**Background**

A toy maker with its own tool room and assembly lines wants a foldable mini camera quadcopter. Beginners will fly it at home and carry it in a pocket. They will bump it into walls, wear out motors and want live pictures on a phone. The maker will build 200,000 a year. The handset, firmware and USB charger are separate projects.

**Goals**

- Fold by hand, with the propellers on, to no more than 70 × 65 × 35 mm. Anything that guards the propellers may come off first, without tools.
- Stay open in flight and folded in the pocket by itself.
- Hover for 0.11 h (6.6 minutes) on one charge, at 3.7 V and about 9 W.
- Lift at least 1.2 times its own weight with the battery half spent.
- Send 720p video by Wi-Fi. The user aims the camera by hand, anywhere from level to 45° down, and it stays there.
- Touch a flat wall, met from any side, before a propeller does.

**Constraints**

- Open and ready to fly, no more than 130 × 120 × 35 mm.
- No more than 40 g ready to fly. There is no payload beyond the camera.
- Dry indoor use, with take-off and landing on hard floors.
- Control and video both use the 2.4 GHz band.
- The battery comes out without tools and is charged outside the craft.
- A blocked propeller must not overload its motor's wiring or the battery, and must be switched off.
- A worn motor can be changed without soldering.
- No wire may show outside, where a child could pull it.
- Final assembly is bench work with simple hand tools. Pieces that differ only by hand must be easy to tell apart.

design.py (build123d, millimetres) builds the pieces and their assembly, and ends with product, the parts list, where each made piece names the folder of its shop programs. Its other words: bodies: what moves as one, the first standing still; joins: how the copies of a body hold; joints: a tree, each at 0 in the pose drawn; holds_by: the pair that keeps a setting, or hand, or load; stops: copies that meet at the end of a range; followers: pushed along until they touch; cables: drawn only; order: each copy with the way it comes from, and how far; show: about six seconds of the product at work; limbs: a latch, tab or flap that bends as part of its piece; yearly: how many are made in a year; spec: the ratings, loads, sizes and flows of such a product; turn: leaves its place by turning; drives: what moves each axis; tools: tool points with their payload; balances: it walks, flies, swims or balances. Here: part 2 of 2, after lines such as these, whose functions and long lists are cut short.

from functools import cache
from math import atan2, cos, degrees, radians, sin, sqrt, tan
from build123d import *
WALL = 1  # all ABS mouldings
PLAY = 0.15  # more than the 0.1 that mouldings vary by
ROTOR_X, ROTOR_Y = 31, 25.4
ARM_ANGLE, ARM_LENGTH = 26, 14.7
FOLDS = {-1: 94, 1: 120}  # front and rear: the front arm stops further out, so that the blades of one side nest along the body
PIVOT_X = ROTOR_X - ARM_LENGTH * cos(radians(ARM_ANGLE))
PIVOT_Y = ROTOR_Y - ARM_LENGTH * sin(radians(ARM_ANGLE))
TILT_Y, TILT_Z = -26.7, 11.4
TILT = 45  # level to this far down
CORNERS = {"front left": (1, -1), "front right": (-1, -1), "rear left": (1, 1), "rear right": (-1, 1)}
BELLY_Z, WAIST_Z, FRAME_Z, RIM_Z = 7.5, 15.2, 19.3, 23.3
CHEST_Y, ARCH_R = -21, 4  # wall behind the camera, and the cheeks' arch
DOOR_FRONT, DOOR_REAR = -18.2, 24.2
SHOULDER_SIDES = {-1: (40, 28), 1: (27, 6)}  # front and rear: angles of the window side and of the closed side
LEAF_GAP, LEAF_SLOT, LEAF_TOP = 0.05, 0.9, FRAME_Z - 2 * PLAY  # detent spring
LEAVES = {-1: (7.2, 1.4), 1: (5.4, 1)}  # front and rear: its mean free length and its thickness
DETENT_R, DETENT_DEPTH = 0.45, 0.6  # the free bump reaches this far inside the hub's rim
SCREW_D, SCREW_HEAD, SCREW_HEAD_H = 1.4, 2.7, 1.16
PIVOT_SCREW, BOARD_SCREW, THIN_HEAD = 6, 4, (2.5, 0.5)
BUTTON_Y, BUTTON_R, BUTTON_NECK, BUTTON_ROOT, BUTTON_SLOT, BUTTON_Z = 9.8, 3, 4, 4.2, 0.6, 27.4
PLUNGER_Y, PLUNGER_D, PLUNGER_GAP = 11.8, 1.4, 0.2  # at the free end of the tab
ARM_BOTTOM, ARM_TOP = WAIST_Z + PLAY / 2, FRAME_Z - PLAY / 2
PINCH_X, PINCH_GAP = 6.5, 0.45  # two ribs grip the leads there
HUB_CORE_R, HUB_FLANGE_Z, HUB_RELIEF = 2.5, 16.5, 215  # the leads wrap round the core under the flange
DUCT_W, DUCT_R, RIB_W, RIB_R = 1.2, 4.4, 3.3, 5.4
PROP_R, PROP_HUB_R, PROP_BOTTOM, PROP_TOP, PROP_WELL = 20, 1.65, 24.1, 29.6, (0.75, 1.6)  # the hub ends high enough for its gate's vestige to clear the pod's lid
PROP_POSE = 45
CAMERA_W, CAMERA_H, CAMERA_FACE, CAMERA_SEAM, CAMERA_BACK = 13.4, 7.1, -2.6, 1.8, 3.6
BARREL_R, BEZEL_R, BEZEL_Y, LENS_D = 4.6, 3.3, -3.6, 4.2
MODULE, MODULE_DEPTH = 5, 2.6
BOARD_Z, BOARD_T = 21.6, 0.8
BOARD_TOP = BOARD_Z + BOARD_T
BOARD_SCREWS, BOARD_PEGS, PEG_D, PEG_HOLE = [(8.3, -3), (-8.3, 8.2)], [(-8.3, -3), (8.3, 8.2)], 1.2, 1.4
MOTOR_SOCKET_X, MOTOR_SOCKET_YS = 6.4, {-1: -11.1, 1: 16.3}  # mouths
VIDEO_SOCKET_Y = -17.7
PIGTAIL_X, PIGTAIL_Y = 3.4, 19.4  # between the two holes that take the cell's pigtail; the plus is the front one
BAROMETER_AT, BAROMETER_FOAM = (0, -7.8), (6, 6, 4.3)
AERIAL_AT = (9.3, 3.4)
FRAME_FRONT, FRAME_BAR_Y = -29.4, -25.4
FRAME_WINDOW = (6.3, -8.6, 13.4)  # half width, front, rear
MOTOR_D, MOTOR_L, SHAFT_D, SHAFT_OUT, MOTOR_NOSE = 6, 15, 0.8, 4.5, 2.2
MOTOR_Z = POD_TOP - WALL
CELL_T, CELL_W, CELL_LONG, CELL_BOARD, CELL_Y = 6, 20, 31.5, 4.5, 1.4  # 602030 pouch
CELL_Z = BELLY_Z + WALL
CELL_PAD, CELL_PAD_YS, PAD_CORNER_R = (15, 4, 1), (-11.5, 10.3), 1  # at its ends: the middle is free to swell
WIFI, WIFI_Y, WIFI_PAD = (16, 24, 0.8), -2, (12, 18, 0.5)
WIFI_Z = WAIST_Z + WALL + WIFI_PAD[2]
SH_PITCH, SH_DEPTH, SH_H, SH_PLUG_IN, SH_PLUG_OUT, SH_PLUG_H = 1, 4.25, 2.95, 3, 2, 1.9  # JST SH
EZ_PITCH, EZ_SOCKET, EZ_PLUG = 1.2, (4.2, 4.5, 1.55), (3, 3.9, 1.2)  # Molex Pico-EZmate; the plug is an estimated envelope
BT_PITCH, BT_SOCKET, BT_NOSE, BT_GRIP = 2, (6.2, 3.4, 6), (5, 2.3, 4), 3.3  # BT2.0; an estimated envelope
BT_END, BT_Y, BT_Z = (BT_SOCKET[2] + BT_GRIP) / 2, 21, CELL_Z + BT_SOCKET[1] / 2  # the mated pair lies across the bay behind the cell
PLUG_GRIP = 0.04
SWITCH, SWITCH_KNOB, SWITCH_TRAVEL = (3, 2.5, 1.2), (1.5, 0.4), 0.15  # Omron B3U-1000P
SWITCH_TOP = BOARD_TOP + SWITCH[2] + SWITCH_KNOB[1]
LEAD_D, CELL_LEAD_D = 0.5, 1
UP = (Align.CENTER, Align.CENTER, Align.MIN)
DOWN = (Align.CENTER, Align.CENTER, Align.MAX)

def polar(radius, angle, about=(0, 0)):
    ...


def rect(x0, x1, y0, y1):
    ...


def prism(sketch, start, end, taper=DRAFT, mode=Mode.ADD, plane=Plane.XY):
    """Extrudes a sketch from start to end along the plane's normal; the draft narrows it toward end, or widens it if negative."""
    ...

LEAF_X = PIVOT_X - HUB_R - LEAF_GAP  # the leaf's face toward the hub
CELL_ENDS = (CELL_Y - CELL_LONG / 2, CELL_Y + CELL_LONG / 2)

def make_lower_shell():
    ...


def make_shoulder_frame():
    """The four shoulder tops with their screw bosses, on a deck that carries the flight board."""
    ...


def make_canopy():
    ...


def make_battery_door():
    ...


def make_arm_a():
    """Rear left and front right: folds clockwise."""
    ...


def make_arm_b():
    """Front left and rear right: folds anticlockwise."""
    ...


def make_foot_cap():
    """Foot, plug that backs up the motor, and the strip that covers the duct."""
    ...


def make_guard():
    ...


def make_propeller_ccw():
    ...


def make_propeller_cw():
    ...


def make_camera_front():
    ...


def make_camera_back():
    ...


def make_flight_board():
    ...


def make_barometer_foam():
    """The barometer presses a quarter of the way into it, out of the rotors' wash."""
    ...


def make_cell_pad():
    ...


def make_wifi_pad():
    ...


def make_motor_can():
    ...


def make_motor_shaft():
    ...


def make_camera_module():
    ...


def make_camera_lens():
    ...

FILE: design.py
def make_wifi_board():
    width, length, thickness = WIFI
    with BuildPart() as board:
        Box(width, length, thickness, align=UP)
        with Locations((0, 2, thickness)):
            Box(11, 12, 1.3, align=UP)  # shield over radio and encoder
        with Locations((0, -length / 2 + 1.5, thickness)):
            Box(5, 3, 1, align=UP)  # socket of the camera's flat cable
        with Locations((-3, -6.4, thickness), (3, -6.4, thickness)):
            Box(3, 2.2, 0.9, align=UP)  # flash and regulator
    return board.part


def make_cell():
    with BuildPart() as cell:
        with Locations((0, -CELL_BOARD / 2, 0)):
            Box(CELL_W, CELL_LONG - CELL_BOARD, CELL_T, align=UP)
        fillet(cell.edges().filter_by(Axis.Y), 0.3 * CELL_T)
        fillet(cell.faces().sort_by(Axis.Y)[0].edges(), 0.12 * CELL_T)
    return cell.part


def make_cell_protection():
    with BuildPart() as board:
        with Locations((0, (CELL_LONG - CELL_BOARD) / 2, CELL_T / 2)):
            Box(CELL_W - 1.5, CELL_BOARD, 3.6)
        fillet(board.faces().sort_by(Axis.Y)[-1].edges(), 0.5)
    return board.part


def sh_plug_section(poles, grip=0):
    """JST SH: the rib on top is the key."""
    half, low = ((poles + 1) * SH_PITCH + grip) / 2, (SH_H - SH_PLUG_H) / 2
    return rect(-half, half, low, low + SH_PLUG_H) + rect(half - 0.6, half, low, low + SH_PLUG_H + 0.25)


def sh_socket(poles):
    """The mouth lies at y = 0 and opens to -y."""
    with BuildPart() as socket:
        with Locations((0, SH_DEPTH / 2, 0)):
            Box((poles + 2) * SH_PITCH, SH_DEPTH, SH_H, align=UP)
        prism(sh_plug_section(poles), 0, -SH_PLUG_IN, 0, Mode.SUBTRACT, Plane.XZ)
    return socket.part


def sh_plug(poles):
    with BuildPart() as plug:
        prism(sh_plug_section(poles, PLUG_GRIP), -SH_PLUG_IN, SH_PLUG_OUT, 0, plane=Plane.XZ)
    return plug.part


def ez_plug_plan(grip=0):
    """Pico-EZmate: the leads leave to -y, and the two cut corners are the key."""
    with BuildSketch() as sketch:
        with Locations((0, EZ_SOCKET[1] / 2)):
            Rectangle(EZ_PLUG[0] + grip, EZ_PLUG[1] + grip)
        chamfer(sketch.vertices().group_by(Axis.Y)[-1], 0.4)
    return sketch.sketch


def make_motor_socket():
    """The plug is pressed in from above. Pin 1, the plus, lies at -x."""
    with BuildPart() as socket:
        Box(*EZ_SOCKET, align=(Align.CENTER, Align.MIN, Align.MIN))
        prism(ez_plug_plan(), EZ_SOCKET[2], EZ_SOCKET[2] - EZ_PLUG[2], 0, Mode.SUBTRACT)
        prism(rect(-EZ_PITCH, EZ_PITCH, 0, 1), EZ_SOCKET[2], EZ_SOCKET[2] - LEAD_D - PLAY, 0, Mode.SUBTRACT)  # the leads leave here
    return socket.part


def make_motor_plug():
    with BuildPart() as plug:
        prism(ez_plug_plan(PLUG_GRIP), EZ_SOCKET[2], EZ_SOCKET[2] - EZ_PLUG[2], 0)
    return plug.part


def make_video_socket():
    return sh_socket(4)


def make_video_plug():
    return sh_plug(4)


def bt_nose_section(grip=0):
    """BT2.0: two cut corners are the key."""
    with BuildSketch() as sketch:
        Rectangle(BT_NOSE[0] + grip, BT_NOSE[1])
        chamfer(sketch.vertices().group_by(Axis.X)[0], 0.6)
    return sketch.sketch


def make_cell_socket():
    with BuildPart() as socket:
        Box(*BT_SOCKET, align=DOWN)
        prism(bt_nose_section(), -BT_SOCKET[2], BT_NOSE[2] - BT_SOCKET[2], 0, Mode.SUBTRACT)
    return socket.part


def make_cell_plug():
    with BuildPart() as plug:
        prism(bt_nose_section(PLUG_GRIP), -BT_SOCKET[2], BT_NOSE[2] - BT_SOCKET[2], 0)
        with Locations((0, 0, -BT_SOCKET[2])):
            Box(*BT_SOCKET[:2], BT_GRIP, align=DOWN)
    return plug.part


def make_switch():
    with BuildPart() as switch:
        Box(*SWITCH, align=UP)
        with Locations((0, 0, SWITCH[2])):
            Hole(SWITCH_KNOB[0] / 2 + 0.02, 0.5 + SWITCH_TRAVEL)
    return switch.part


def make_switch_knob():
    with BuildPart() as knob:
        with Locations((0, 0, SWITCH[2] - 0.5)):
            Cylinder(SWITCH_KNOB[0] / 2, 0.5 + SWITCH_KNOB[1], align=UP)
    return knob.part


def tapping_screw(length, head, height, rim, top):
    with BuildPart() as screw:
        with BuildSketch(Plane.XZ):
            Polygon((0, -length), (0.15, -length), (SCREW_D / 2, 0.8 * SCREW_D - length), (SCREW_D / 2, 0), (head / 2, 0), (head / 2, rim),
                    (top / 2, height), (0, height), align=None)
        revolve(axis=Axis.Z)
        with Locations((0, 0, height)):
            Box(1.5, 0.35, 0.6, align=DOWN, mode=Mode.SUBTRACT)
            Box(0.35, 1.5, 0.6, align=DOWN, mode=Mode.SUBTRACT)
    return screw.part


def make_pivot_screw():
    """Its thin head lies flush in the shoulder."""
    return tapping_screw(PIVOT_SCREW, *THIN_HEAD, 0.35, 2.2)


def make_board_screw():
    return tapping_screw(BOARD_SCREW, SCREW_HEAD, SCREW_HEAD_H, 0.67, 1.9)


def heading(sx, sy):
    """Direction of an open arm."""
    return degrees(atan2(sy * sin(radians(ARM_ANGLE)), sx * cos(radians(ARM_ANGLE))))


def at_pivot(corner):
    sx, sy = CORNERS[corner]
    return Location((sx * PIVOT_X, sy * PIVOT_Y), heading(sx, sy))


def at_pod(corner, z=0):
    return at_pivot(corner) * Pos(ARM_LENGTH, 0, z)


def at_rotor(corner):
    sx, sy = CORNERS[corner]
    return Location((sx * ROTOR_X, sy * ROTOR_Y), -sx * sy * PROP_POSE)


def at_motor_socket(corner):
    sx, sy = CORNERS[corner]
    return Location((sx * MOTOR_SOCKET_X, MOTOR_SOCKET_YS[sy], BOARD_TOP), (0, 0, 90 + 90 * sy))


A_CORNERS, B_CORNERS = ("front right", "rear left"), ("front left", "rear right")  # diagonal rotors turn the same way, so that their torques cancel
AT_CAMERA = Location((0, TILT_Y, TILT_Z))
AT_CELL_PLUG = Plane((-BT_END, BT_Y, BT_Z), x_dir=(0, 1, 0), z_dir=(-1, 0, 0)).location

if __name__ == "__main__":
    can, shaft, socket, plug = make_motor_can(), make_motor_shaft(), make_motor_socket(), make_motor_plug()
    pivot_screw, board_screw, cell_pad = make_pivot_screw(), make_board_screw(), make_cell_pad()
    assembly = Compound(children=[
        Location() * make_lower_shell(),  # Lower shell-1
        Location() * make_shoulder_frame(),  # Shoulder frame-1
        Location() * make_canopy(),  # Canopy-1
        Location() * make_battery_door(),  # Battery door-1
        *[at_pivot(c) * make_arm_a() for c in A_CORNERS],  # Arm A
        *[at_pivot(c) * make_arm_b() for c in B_CORNERS],  # Arm B
        *[at_pod(c) * make_foot_cap() for c in CORNERS],  # Foot cap
        *[at_pod(c) * make_guard() for c in CORNERS],  # Guard
        *[at_pod(c, MOTOR_Z) * can for c in B_CORNERS],  # Motor can
        *[at_pod(c, MOTOR_Z) * shaft for c in B_CORNERS],  # Motor shaft
        *[at_pod(c, MOTOR_Z) * can for c in A_CORNERS],  # Reverse motor can
        *[at_pod(c, MOTOR_Z) * shaft for c in A_CORNERS],  # Reverse motor shaft
        *[at_rotor(c) * make_propeller_ccw() for c in A_CORNERS],  # Propeller CCW
        *[at_rotor(c) * make_propeller_cw() for c in B_CORNERS],  # Propeller CW
        AT_CAMERA * make_camera_front(),  # Camera front-1
        AT_CAMERA * make_camera_back(),  # Camera back-1
        AT_CAMERA * make_camera_module(),  # Camera module-1
        AT_CAMERA * make_camera_lens(),  # Camera lens-1
        Location((0, WIFI_Y, WAIST_Z + WALL)) * make_wifi_pad(),  # Wifi pad-1
        Location((0, WIFI_Y, WIFI_Z)) * make_wifi_board(),  # Wifi board-1
        Location((0, 0, BOARD_Z)) * make_flight_board(),  # Flight board-1
        Location((*BAROMETER_AT, BOARD_TOP)) * make_barometer_foam(),  # Barometer foam-1
        Location((0, PLUNGER_Y, BOARD_TOP)) * make_switch(),  # Switch-1
        Location((0, PLUNGER_Y, BOARD_TOP)) * make_switch_knob(),  # Switch knob-1
        *[at_motor_socket(c) * socket for c in CORNERS],  # Motor socket
        *[at_motor_socket(c) * plug for c in CORNERS],  # Motor plug
        Location((0, VIDEO_SOCKET_Y, BOARD_TOP)) * make_video_socket(),  # Video socket-1
        Location((0, VIDEO_SOCKET_Y, BOARD_TOP)) * make_video_plug(),  # Video plug-1
        AT_CELL_PLUG * make_cell_socket(),  # Cell socket-1
        AT_CELL_PLUG * make_cell_plug(),  # Cell plug-1
        Location((0, CELL_Y, CELL_Z)) * make_cell(),  # Cell-1
        Location((0, CELL_Y, CELL_Z)) * make_cell_protection(),  # Cell protection-1
        *[Location((0, y, WAIST_Z - CELL_PAD[2])) * cell_pad for y in CELL_PAD_YS],  # Cell pad
        *[Location((sx * PIVOT_X, sy * PIVOT_Y, WAIST_Z - WALL), (180, 0, 0)) * pivot_screw for sx, sy in CORNERS.values()],  # Pivot screw
        *[Location((*at, BOARD_TOP)) * board_screw for at in BOARD_SCREWS],  # Board screw
    ])

BLACK = "#343539 plastic"
MOTOR = "coreless motor 6 x 15, shaft 0.8, 3.7 V, 55000 rpm, 1.6 ohm, {}, with 0.5 mm leads and plug"
MOTOR_CW, MOTOR_CCW = MOTOR.format("clockwise, red plus on pin 1 and blue"), MOTOR.format("anticlockwise, white plus on pin 1 and black")
CAMERA = "720p camera module 5 x 5 on a flat flexible cable"
CELL = "lithium polymer pouch cell 602030, 3.7 V, 300 mAh, 25C (50C burst), with 10 A protection board, 22 mm leads and plug"
TACT = "tactile switch B3U-1000P, 3 x 2.5 x 1.6, surface mount, 1.5 N, travel 0.15"


def made(name, material, finish=BLACK, **more):
    return {name: {"folder": name.lower().replace(" ", "_"), "material": material, "finish": finish, **more}}


def bought(name, sold_as, material, finish, grams):
    return {name: {"bought": sold_as, "material": material, "finish": finish, "grams": grams}}


def cable(diameter, finish, corners):
    """A lead through (body, point) corners, each bent to a little over three diameters."""
    points = [Vector(p) for _, p in corners]
    ways = [(b - a).normalized() for a, b in zip(points, points[1:])]
    through = [(corners[0][0], points[0], ways[0])]
    for (body, _), point, a, b in zip(corners[1:], points[1:], ways, ways[1:]):
        cut = (3 * diameter + 0.1) * tan(radians(a.get_angle(b)) / 2)
        through += [(body, point - a * cut, a), (body, point + b * cut, b)] if cut > 0.3 else [(body, point, (a + b).normalized())]
    through.append((corners[-1][0], points[-1], ways[-1]))
    through = [p for p, q in zip(through, through[1:]) if (p[1] - q[1]).length > 0.3] + through[-1:]
    return {"d": diameter, "finish": finish, "through": [[body, list(point), list(way)] for body, point, way in through]}


def motor_lead(corner, pole, finish):
    """From the can's rear up the duct, between the pinch ribs and round the hub, then with a slack loop to its plug. Pole 0, the plus, ends on pin 1."""
    sx, sy = CORNERS[corner]
    side, z, closed = (pole - 0.5) * 0.56, ARM_BOTTOM + 0.3 + 0.55 * pole, SHOULDER_SIDES[sy][1]
    wrap, duct, rear = HUB_CORE_R + 0.3, ARM_LENGTH - (MOTOR_D / 2 + DUCT_R) / 2, MOTOR_Z - MOTOR_L + 0.4
    on_arm = [(ARM_LENGTH - 0.3, side, rear), (ARM_LENGTH - 0.3, side, rear - 1.63), (duct, side, rear - 1.63), (duct, side, z + 1), (PINCH_X + 1, 0, z + 0.8),
              (wrap / cos(radians(35)) + 1.6, 0, z), (wrap / cos(radians(35)), 0, z),
              *((*polar(wrap / cos(radians(9)), angle), z) for angle in ((44, 62, 80) if sy < 0 else (44, 62)))]
    end = (at_motor_socket(corner) * Pos((pole - 0.5) * EZ_PITCH, (EZ_SOCKET[1] - EZ_PLUG[1]) / 2, EZ_SOCKET[2] - LEAD_D / 2 - 0.1)).position
    pin, plug_y, plug_z, high = abs(end.X), abs(end.Y), end.Z, z + 1.1

    def along_wall(x):
        return x, PIVOT_Y + wrap / cos(radians(closed)) - (PIVOT_X - x) * tan(radians(closed))

    if sy < 0:
        loop = -FRAME_BAR_Y - 1.5 + 0.6 * pole
        inside = [(*along_wall(15.8), z), (*along_wall(12), z), (*along_wall(7), high), (pin, loop, high), (pin, loop, plug_z)]
    else:  # the loop lies on the bay's roof, out of the fingers' way
        rise, turn = plug_y + 2, FRAME_WINDOW[2] - 2
        inside = [(*along_wall(15.8), z), (*along_wall(13.2), z), (11.3, rise + 0.2, high), (9.1, rise - 2, high), (9.1, turn, high), (5.8, turn, high),
                  (pin, rise, high), (pin, rise, plug_z)]
    return cable(LEAD_D, finish, [*((f"{corner} arm", (at_pivot(corner) * Pos(u, v * sx * sy, w)).position) for u, v, w in on_arm),
                                  *(("body", (sx * x, sy * y, w)) for x, y, w in [*inside, (pin, plug_y, plug_z)])])


def pigtail_lead(side, finish):
    """From the board to the cell's socket, 24 long: drawn out with the cell, the socket hangs 10 clear of the belly, free for two fingers."""
    y, hole, turn, high = BT_Y + side * BT_PITCH / 2, PIGTAIL_Y + side * BT_PITCH / 2, -BT_END - 4.2, BOARD_Z - 3.15
    return cable(CELL_LEAD_D, finish, [("body", p) for p in [(PIGTAIL_X, hole, BOARD_Z), (PIGTAIL_X, hole, high), (-1, hole, high), (-5, y, high), (turn, y, high),
                                                             (turn, y, BT_Z), (-BT_END, y, BT_Z)]])


def cell_lead(side, finish):
    """From the cell's board over the mated pair to the plug."""
    y, start, turn, low, high = BT_Y + side * BT_PITCH / 2, -2.5 - side, BT_END + 3.8, CELL_Z + 4.2, BT_Z + 6.3
    return cable(CELL_LEAD_D, finish, [("body", p) for p in [(start, CELL_ENDS[1], low), (start, y + 0.3, low), (3.5, y, high), (turn, y, high), (turn, y, BT_Z), (BT_END, y, BT_Z)]])


def video_lead(pole, finish):
    x, pin, low, high, loop = 3 + 0.6 * pole, (pole - 1.5) * SH_PITCH, WIFI_Z + WIFI[2] + LEAD_D / 2, BOARD_TOP + SH_H / 2, FRAME_BAR_Y + 2
    return cable(LEAD_D, finish, [("body", p) for p in [(x, WIFI_Y - WIFI[1] / 2 + 1.5, low), (x, loop, low), (pin, loop, high), (pin, VIDEO_SOCKET_Y - SH_PLUG_OUT, high)]])


HANDED = {"Arm": ("Arm A", "Arm B"), "Propeller": ("Propeller CCW", "Propeller CW"),
          "Motor can": ("Reverse motor can", "Motor can"), "Motor shaft": ("Reverse motor shaft", "Motor shaft")}
LINED_UP = {sy: (90 + PROP_POSE + fold) % 180 for sy, fold in FOLDS.items()}  # the blades are turned so, and then lie fore and aft when folded


def copy(piece, corner):
    """The name of the copy at that corner."""
    if piece in HANDED:
        hand, corners = (0, A_CORNERS) if corner in A_CORNERS else (1, B_CORNERS)
        return f"{HANDED[piece][hand]}-{corners.index(corner) + 1}"
    return f"{piece}-{list(CORNERS).index(corner) + 1}"


def corner_joints(corner):
    sx, sy = CORNERS[corner]
    rotor = [sx * ROTOR_X, sy * ROTOR_Y, MOTOR_Z]
    return [{"name": f"{corner} fold", "type": "hinge", "on": "body", "moves": f"{corner} arm", "at": [sx * PIVOT_X, sy * PIVOT_Y, ARM_BOTTOM], "axis": [0, 0, -sx * sy],
             "range": [0, FOLDS[sy]], "after": {f"{corner} rotor": LINED_UP[sy]}, "holds_by": [f"{corner} detent", copy("Arm", corner)]},
            {"name": f"{corner} rotor", "type": "hinge", "on": f"{corner} arm", "moves": f"{corner} propeller", "at": rotor, "axis": [0, 0, sx * sy]},
            {"name": f"{corner} guard off", "type": "slide", "on": "body", "moves": f"{corner} guard", "at": rotor, "axis": [*polar(1, heading(sx, sy)), 0],
             "range": [0, 12], "loose": True, "holds_by": [copy("Guard", corner), copy("Arm", corner)]}]


def detent_limb(corner):
    sx, sy = CORNERS[corner]
    length, thick = LEAVES[sy]
    xs = sorted((sx * (LEAF_X - thick - 0.2), sx * (LEAF_X + LEAF_GAP + DETENT_DEPTH + 0.1)))
    ys = sorted((sy * (PIVOT_Y - length + thick), sy * (PIVOT_Y + DETENT_R + 0.2)))
    return {"name": f"{corner} detent", "of": "Lower shell-1", "box": [[xs[0], ys[0], WAIST_Z - WALL - 0.1], [xs[1], ys[1], FRAME_Z]],
            "at": [sx * (LEAF_X - thick / 2), sy * (PIVOT_Y - length), WAIST_Z], "axis": [0, 0, sx * sy], "range": [0, degrees(atan2(DETENT_DEPTH, length))]}


def put(copies, way, travel):
    return {"put": copies, "from": way, "travel": travel}


ABOVE, BELOW = [0, 0, 1], [0, 0, -1]
LEAD_COLOURS = {c: ("white pvc", "black pvc") if c in A_CORNERS else ("red pvc", "blue pvc") for c in CORNERS}
PRESS = degrees(atan2(PLUNGER_GAP + SWITCH_TRAVEL, PLUNGER_Y - BUTTON_ROOT))
FRONT, REAR = ([c for c, (_, sy) in CORNERS.items() if sy == end] for end in (-1, 1))

product = {
    "name": "Foldable mini camera quadcopter",
    "yearly": 200000,
    "pieces": {
        **made("Lower shell", "ABS"), **made("Shoulder frame", "ABS"), **made("Canopy", "ABS"), **made("Battery door", "ABS"),
        **made("Arm A", "ABS"), **made("Arm B", "ABS"), **made("Foot cap", "ABS"),
        **made("Guard", "PP", flexible=True), **made("Propeller CCW", "PP"), **made("Propeller CW", "PP"),
        **made("Camera front", "ABS"), **made("Camera back", "ABS"),
        **made("Flight board", "FR4", "green"),
        **made("Barometer foam", "foam", "dark grey foam"), **made("Cell pad", "foam", "black foam"), **made("Wifi pad", "foam", "white foam"),
        **bought("Motor can", MOTOR_CW, "steel", "blackened steel", 1.8),
        **bought("Motor shaft", MOTOR_CW, "stainless steel", "steel", 0.087),
        **bought("Reverse motor can", MOTOR_CCW, "steel", "blackened steel", 1.8),
        **bought("Reverse motor shaft", MOTOR_CCW, "stainless steel", "steel", 0.087),
        **bought("Camera module", CAMERA, "plastic", "black plastic", 0.2),
        **bought("Camera lens", CAMERA, "plastic", "#5a6cb0 plastic", 0.02),
        **bought("Wifi board", "Wi-Fi video transmitter module 720p, 2.4 GHz, 3.7 V 1.1 W", "FR4", "#1d4f8c plastic", 1.5),
        **bought("Cell", CELL, "foil pouch, lithium polymer", "silver foil", 7.2),
        **bought("Cell protection", CELL, "circuit board under polyimide tape", "yellow tape", 0.5),
        **bought("Cell plug", "BT2.0 battery plug, 2.0 pitch, 9 A, keyed", "PA6", "white plastic", 0.15),
        **bought("Cell socket", "BT2.0 battery socket, 2.0 pitch, 9 A, on a pigtail of two 24 mm leads", "PA6, gilded brass", "white plastic", 0.25),
        **bought("Motor plug", "Molex Pico-EZmate plug 78172-0002, 1.2 pitch, 2.5 A, keyed", "PA6", "black plastic", 0.03),
        **bought("Motor socket", "Molex Pico-EZmate socket 78171-0002, 1.2 pitch, 2.5 A", "PA6, gilded brass", "black plastic", 0.04),
        **bought("Video plug", "JST SH plug SHR-04V, 1.0 pitch, 1 A, keyed", "PA6", "white plastic", 0.05),
        **bought("Video socket", "JST SH socket SM04B-SRSS-TB, 1.0 pitch, 1 A", "PA6, tinned brass", "ivory plastic", 0.09),
        **bought("Switch", TACT, "plastic, tinned brass", "steel", 0.02),
        **bought("Switch knob", TACT, "plastic", "black plastic", 0.002),
        "Pivot screw": {"bought": f"thread-forming micro screw {SCREW_D} x {PIVOT_SCREW}, thin pan head 2.5 x 0.5, cross recess", "material": "steel", "finish": "blackened steel",
                        "grams": 0.08, "threads": [{"male": True, "d": SCREW_D, "pitch": -0.45, "from": [0, 0, 0], "to": [0, 0, -PIVOT_SCREW]}]},
        "Board screw": {"bought": f"TAPPING {SCREW_D}x{BOARD_SCREW}"},
    },
    "bodies": {
        "body": ["Lower shell-1"],
        "camera": ["Camera front-1", "Camera back-1", "Camera module-1", "Camera lens-1"],
        "switch knob": ["Switch knob-1"],
        **{f"{c} arm": [copy("Arm", c), copy("Foot cap", c), copy("Motor can", c)] for c in CORNERS},
        **{f"{c} propeller": [copy("Motor shaft", c), copy("Propeller", c)] for c in CORNERS},
        **{f"{c} guard": [copy("Guard", c)] for c in CORNERS},
    },
    "joins": [
        ["Canopy-1", "Shoulder frame-1", "snap"], ["Battery door-1", "Lower shell-1", "snap"],
        ["Camera back-1", "Camera front-1", "glue"], ["Camera module-1", "Camera front-1", "glue"],
        ["Wifi pad-1", "Lower shell-1", "glue"], ["Wifi board-1", "Wifi pad-1", "glue"],
        ["Cell pad-1", "Lower shell-1", "glue"], ["Cell pad-2", "Lower shell-1", "glue"], ["Barometer foam-1", "Canopy-1", "glue"],
        *[[part, "Flight board-1", "solder"] for part in ("Switch-1", "Video socket-1", *(copy("Motor socket", c) for c in CORNERS))],
        # Plugs hold by their spring contacts and pull out by hand
        ["Video plug-1", "Video socket-1", "press"], ["Cell plug-1", "Cell socket-1", "press"],
        ["Cell socket-1", "Battery door-1", "rests"],
        *[[copy(a, c), copy(b, c), "press"] for c in CORNERS for a, b in (("Motor can", "Arm"), ("Propeller", "Motor shaft"), ("Motor plug", "Motor socket"))],
        *[[copy("Foot cap", c), copy("Arm", c), "snap"] for c in CORNERS],
    ],
    "joints": [
        *[joint for c in CORNERS for joint in corner_joints(c)],
        {"name": "camera tilt", "type": "hinge", "on": "body", "moves": "camera", "at": [0, TILT_Y, TILT_Z], "axis": [1, 0, 0], "range": [0, TILT],
         "holds_by": ["Camera front-1", "Lower shell-1"]},
        {"name": "switch", "type": "slide", "on": "body", "moves": "switch knob", "at": [0, PLUNGER_Y, SWITCH_TOP], "axis": BELOW, "range": [0, SWITCH_TRAVEL]},
    ],
    "limbs": [
        {"name": "power button", "of": "Canopy-1", "at": [0, BUTTON_ROOT, BUTTON_Z], "axis": [-1, 0, 0], "range": [0, PRESS],
         "box": [[-BUTTON_R - 0.1, BUTTON_ROOT, SWITCH_TOP], [BUTTON_R + 0.1, BUTTON_Y + BUTTON_R + 0.1, PROP_TOP]]},
        *[detent_limb(c) for c in CORNERS],
    ],
    # The knob's own dome returns it, and the arm is held by the detent's bump in a notch.
    "followers": [
        {"joint": "switch", "between": ["Switch knob-1", "power button"], "toward": -1},
        *[{"joint": f"{c} detent", "between": [f"{c} detent", copy("Arm", c)], "toward": -1} for c in CORNERS],
    ],
    "stops": [
        *[{"joint": f"{c} fold", "at": at, "between": [copy("Arm", c), "Lower shell-1"]} for c, (_, sy) in CORNERS.items() for at in (0, FOLDS[sy])],
        {"joint": "camera tilt", "at": 0, "between": ["Camera front-1", "Shoulder frame-1"]},
        {"joint": "camera tilt", "at": TILT, "between": ["Camera back-1", "Shoulder frame-1"]},
    ],
    # Direct drive. At 3.7 V the motor stalls at 1.4 mN m and 2.3 A; the propeller holds it at 32,000 rpm, 0.58 mN m and 1 A, for 13.8 g of thrust.
    "drives": [{"joint": f"{c} rotor", "by": [copy("Motor can", c), copy("Motor shaft", c)], "rated": 0.00058, "peak": 0.0014, "speed": 192000, "brake": False}
               for c in CORNERS],
    # The camera is all that it carries.
    "tools": [{"on": "Camera lens-1", "at": [0, TILT_Y + BEZEL_Y, TILT_Z], "payload_kg": 0}],
    "balances": True,
    # Rails: VBAT, 3.7 V from the cell through its 10 A protection board, the 9 A plug and the pigtail on J1; about 2.4 A in a hover, 4.3 A at full throttle,
    #        +3V0, 3.0 V and 30 mA from regulator U5, which the power button wakes and the controller U1 holds on.
    # Motors: each between VBAT (pin 1 of J2 to J5, 2.5 A) and its low-side MOSFET Q1 to Q4 (4 A, with 2 A flyback diode and gate pull-down);
    #         1 A at full throttle, 2.3 A blocked. The motors come in two hands, told apart by their leads: red and blue in arm B, white and black in arm A.
    #         Shunts R19 to R22 give U1 each motor's current: it ramps a start to stay under 1.5 A, and takes more than that for 0.2 s as a jam.
    #         Above 1.5 A it switches the motor on for at most 85% of the time, which keeps the plug under 2.5 A on a full cell.
    # Sensors: motion sensor U2 and barometer U3 on the controller's I2C; radio U4 on a three-wire SPI, with a wire aerial.
    # Video: Wi-Fi board on J6 (VBAT 0.3 A through Q5, ground, two serial lines), the camera on its flat cable, and its own wire aerial.
    #        U1 switches it off after a minute without the rotors' draught, or when U3, which lies just above it, reads 55 C.
    # Stop: firmware drops all four gates on the handset's command, a lost signal, a jammed rotor or the power button, and the pull-downs do so at a reset.
    #       There are no brakes, encoders or fans. Firmware, handset and USB charger are not part of this design
    "cables": [
        *[motor_lead(c, pole, LEAD_COLOURS[c][pole]) for c in CORNERS for pole in (0, 1)],
        *[lead(side, finish) for lead in (cell_lead, pigtail_lead) for side, finish in ((-1, "red pvc"), (1, "black pvc"))],
        *[video_lead(pole, f"{colour} pvc") for pole, colour in enumerate(("red", "black", "yellow", "white"))],
        cable(0.2, "amber plastic", [("camera", (0, TILT_Y + CAMERA_FACE + WALL + MODULE_DEPTH, TILT_Z)), ("camera", (0, CHEST_Y - 0.6, TILT_Z)),
                                     ("body", (0, CHEST_Y - 0.6, WIFI_Z + 1.3)), ("body", (0, WIFI_Y - WIFI[1] / 2, WIFI_Z + 1.3))]),
        # Quarter-wave aerials, free at their far ends: the radio's under the canopy's roof to the tail, the video's in the nose, ahead of cell and boards
        cable(LEAD_D, "grey pvc", [("body", p) for p in [(*AERIAL_AT, BOARD_TOP), (*AERIAL_AT, 24.1), (7.2, 6, 25.4), (7.2, 22, 25.3), (2, 22.1, 25.8), (-2, 21.8, 25.9)]]),
        cable(LEAD_D, "grey pvc", [("body", p) for p in [(-4, WIFI_Y - WIFI[1] / 2 + 0.8, WIFI_Z + WIFI[2] + LEAD_D / 2), (-4, FRAME_BAR_Y + 1.2, WIFI_Z + WIFI[2] + LEAD_D / 2),
                                                         (-4, FRAME_BAR_Y + 1.2, RIM_Z + 0.3), (-4, FRAME_BAR_Y - 2.2, RIM_Z + 0.3), (7, FRAME_BAR_Y - 2.2, RIM_Z + 0.3)]]),
    ],
    # Each arm stays on the shell's post, where its detent holds it. Plugs and the cell's socket hang on their leads, and have steps of their own
    "order": [
        {"put": ["Lower shell-1"]},
        {"group": "camera", "steps": [{"put": ["Camera front-1"]}, put(["Camera module-1", "Camera lens-1"], [0, 1, 0], 8), put(["Camera back-1"], [0, 1, 0], 5)]},
        put(["@camera"], ABOVE, 20),
        put(["Wifi pad-1"], ABOVE, 10),
        put(["Wifi board-1"], ABOVE, 10),
        *[step for c in CORNERS for step in (
            {"group": f"{c} arm", "steps": [{"put": [copy("Arm", c)]}, put([copy("Motor can", c), copy("Motor shaft", c)], BELOW, 25), put([copy("Foot cap", c)], BELOW, 13)]},
            put([f"@{c} arm"], ABOVE, 25))],
        put(["Shoulder frame-1"], ABOVE, 18),
        put([copy("Pivot screw", c) for c in CORNERS], BELOW, 8),
        {"group": "flight board", "steps": [
            {"put": ["Flight board-1"]}, put(["Video socket-1", *(copy("Motor socket", c) for c in CORNERS)], ABOVE, 5),
            put(["Switch-1", "Switch knob-1"], ABOVE, 5)]},
        put(["@flight board"], ABOVE, 15),
        put(["Board screw-1", "Board screw-2"], ABOVE, 8),
        put([copy("Motor plug", c) for c in CORNERS], ABOVE, 6),
        {"put": ["Video plug-1"], "path": [[0, -SH_PLUG_IN - 0.3, 0], [0, 0, 8]]},
        {"group": "canopy", "steps": [{"put": ["Canopy-1"]}, put(["Barometer foam-1"], BELOW, 10)]},
        put(["@canopy"], ABOVE, 12),
        put(["Cell pad-1", "Cell pad-2"], BELOW, 16),
        {"group": "cell plug", "steps": [{"put": ["Cell socket-1"]}, put(["Cell plug-1"], [1, 0, 0], 6)]},
        put(["@cell plug"], BELOW, 12),
        put(["Cell-1", "Cell protection-1"], BELOW, 16),
        {"put": ["Battery door-1"], "turn": {"at": [0, DOOR_REAR, CELL_Z], "axis": [1, 0, 0], "angle": 14}, "path": [[0, -1.5, -0.2], [0, 0, -12]]},
        *[put([copy("Guard", c)], [*polar(1, heading(*CORNERS[c])), 0], 12) for c in CORNERS],
        put([copy("Propeller", c) for c in CORNERS], ABOVE, 8),
    ],
    "show": [
        {"move": {"power button": PRESS}, "seconds": 0.3},
        {"move": {"power button": 0}, "light": True, "seconds": 0.3},
        {"move": {**{f"{c} rotor": 1800 for c in CORNERS}, "camera tilt": TILT}, "seconds": 2, "steady": True},
        {"move": {**{f"{c} rotor": 2880 + LINED_UP[sy] for c, (_, sy) in CORNERS.items()}, "camera tilt": 0}, "seconds": 1.4},
        {"move": {f"{c} guard off": 12 for c in CORNERS}, "seconds": 0.6},
        {"move": {f"{c} fold": FOLDS[1] for c in REAR}, "seconds": 0.8},
        {"move": {f"{c} fold": FOLDS[-1] for c in FRONT}, "seconds": 0.8},
        {"move": {f"{c} fold": 0 for c in FRONT}, "seconds": 0.7},
        {"move": {f"{c} fold": 0 for c in REAR}, "seconds": 0.7},
        {"move": {f"{c} guard off": 0 for c in CORNERS}, "seconds": 0.6},
    ],
    "spec": {"grams": 34, "size": [114, 106, 30], "volts": 3.7, "watts": 9, "run_hours": 0.11},
}
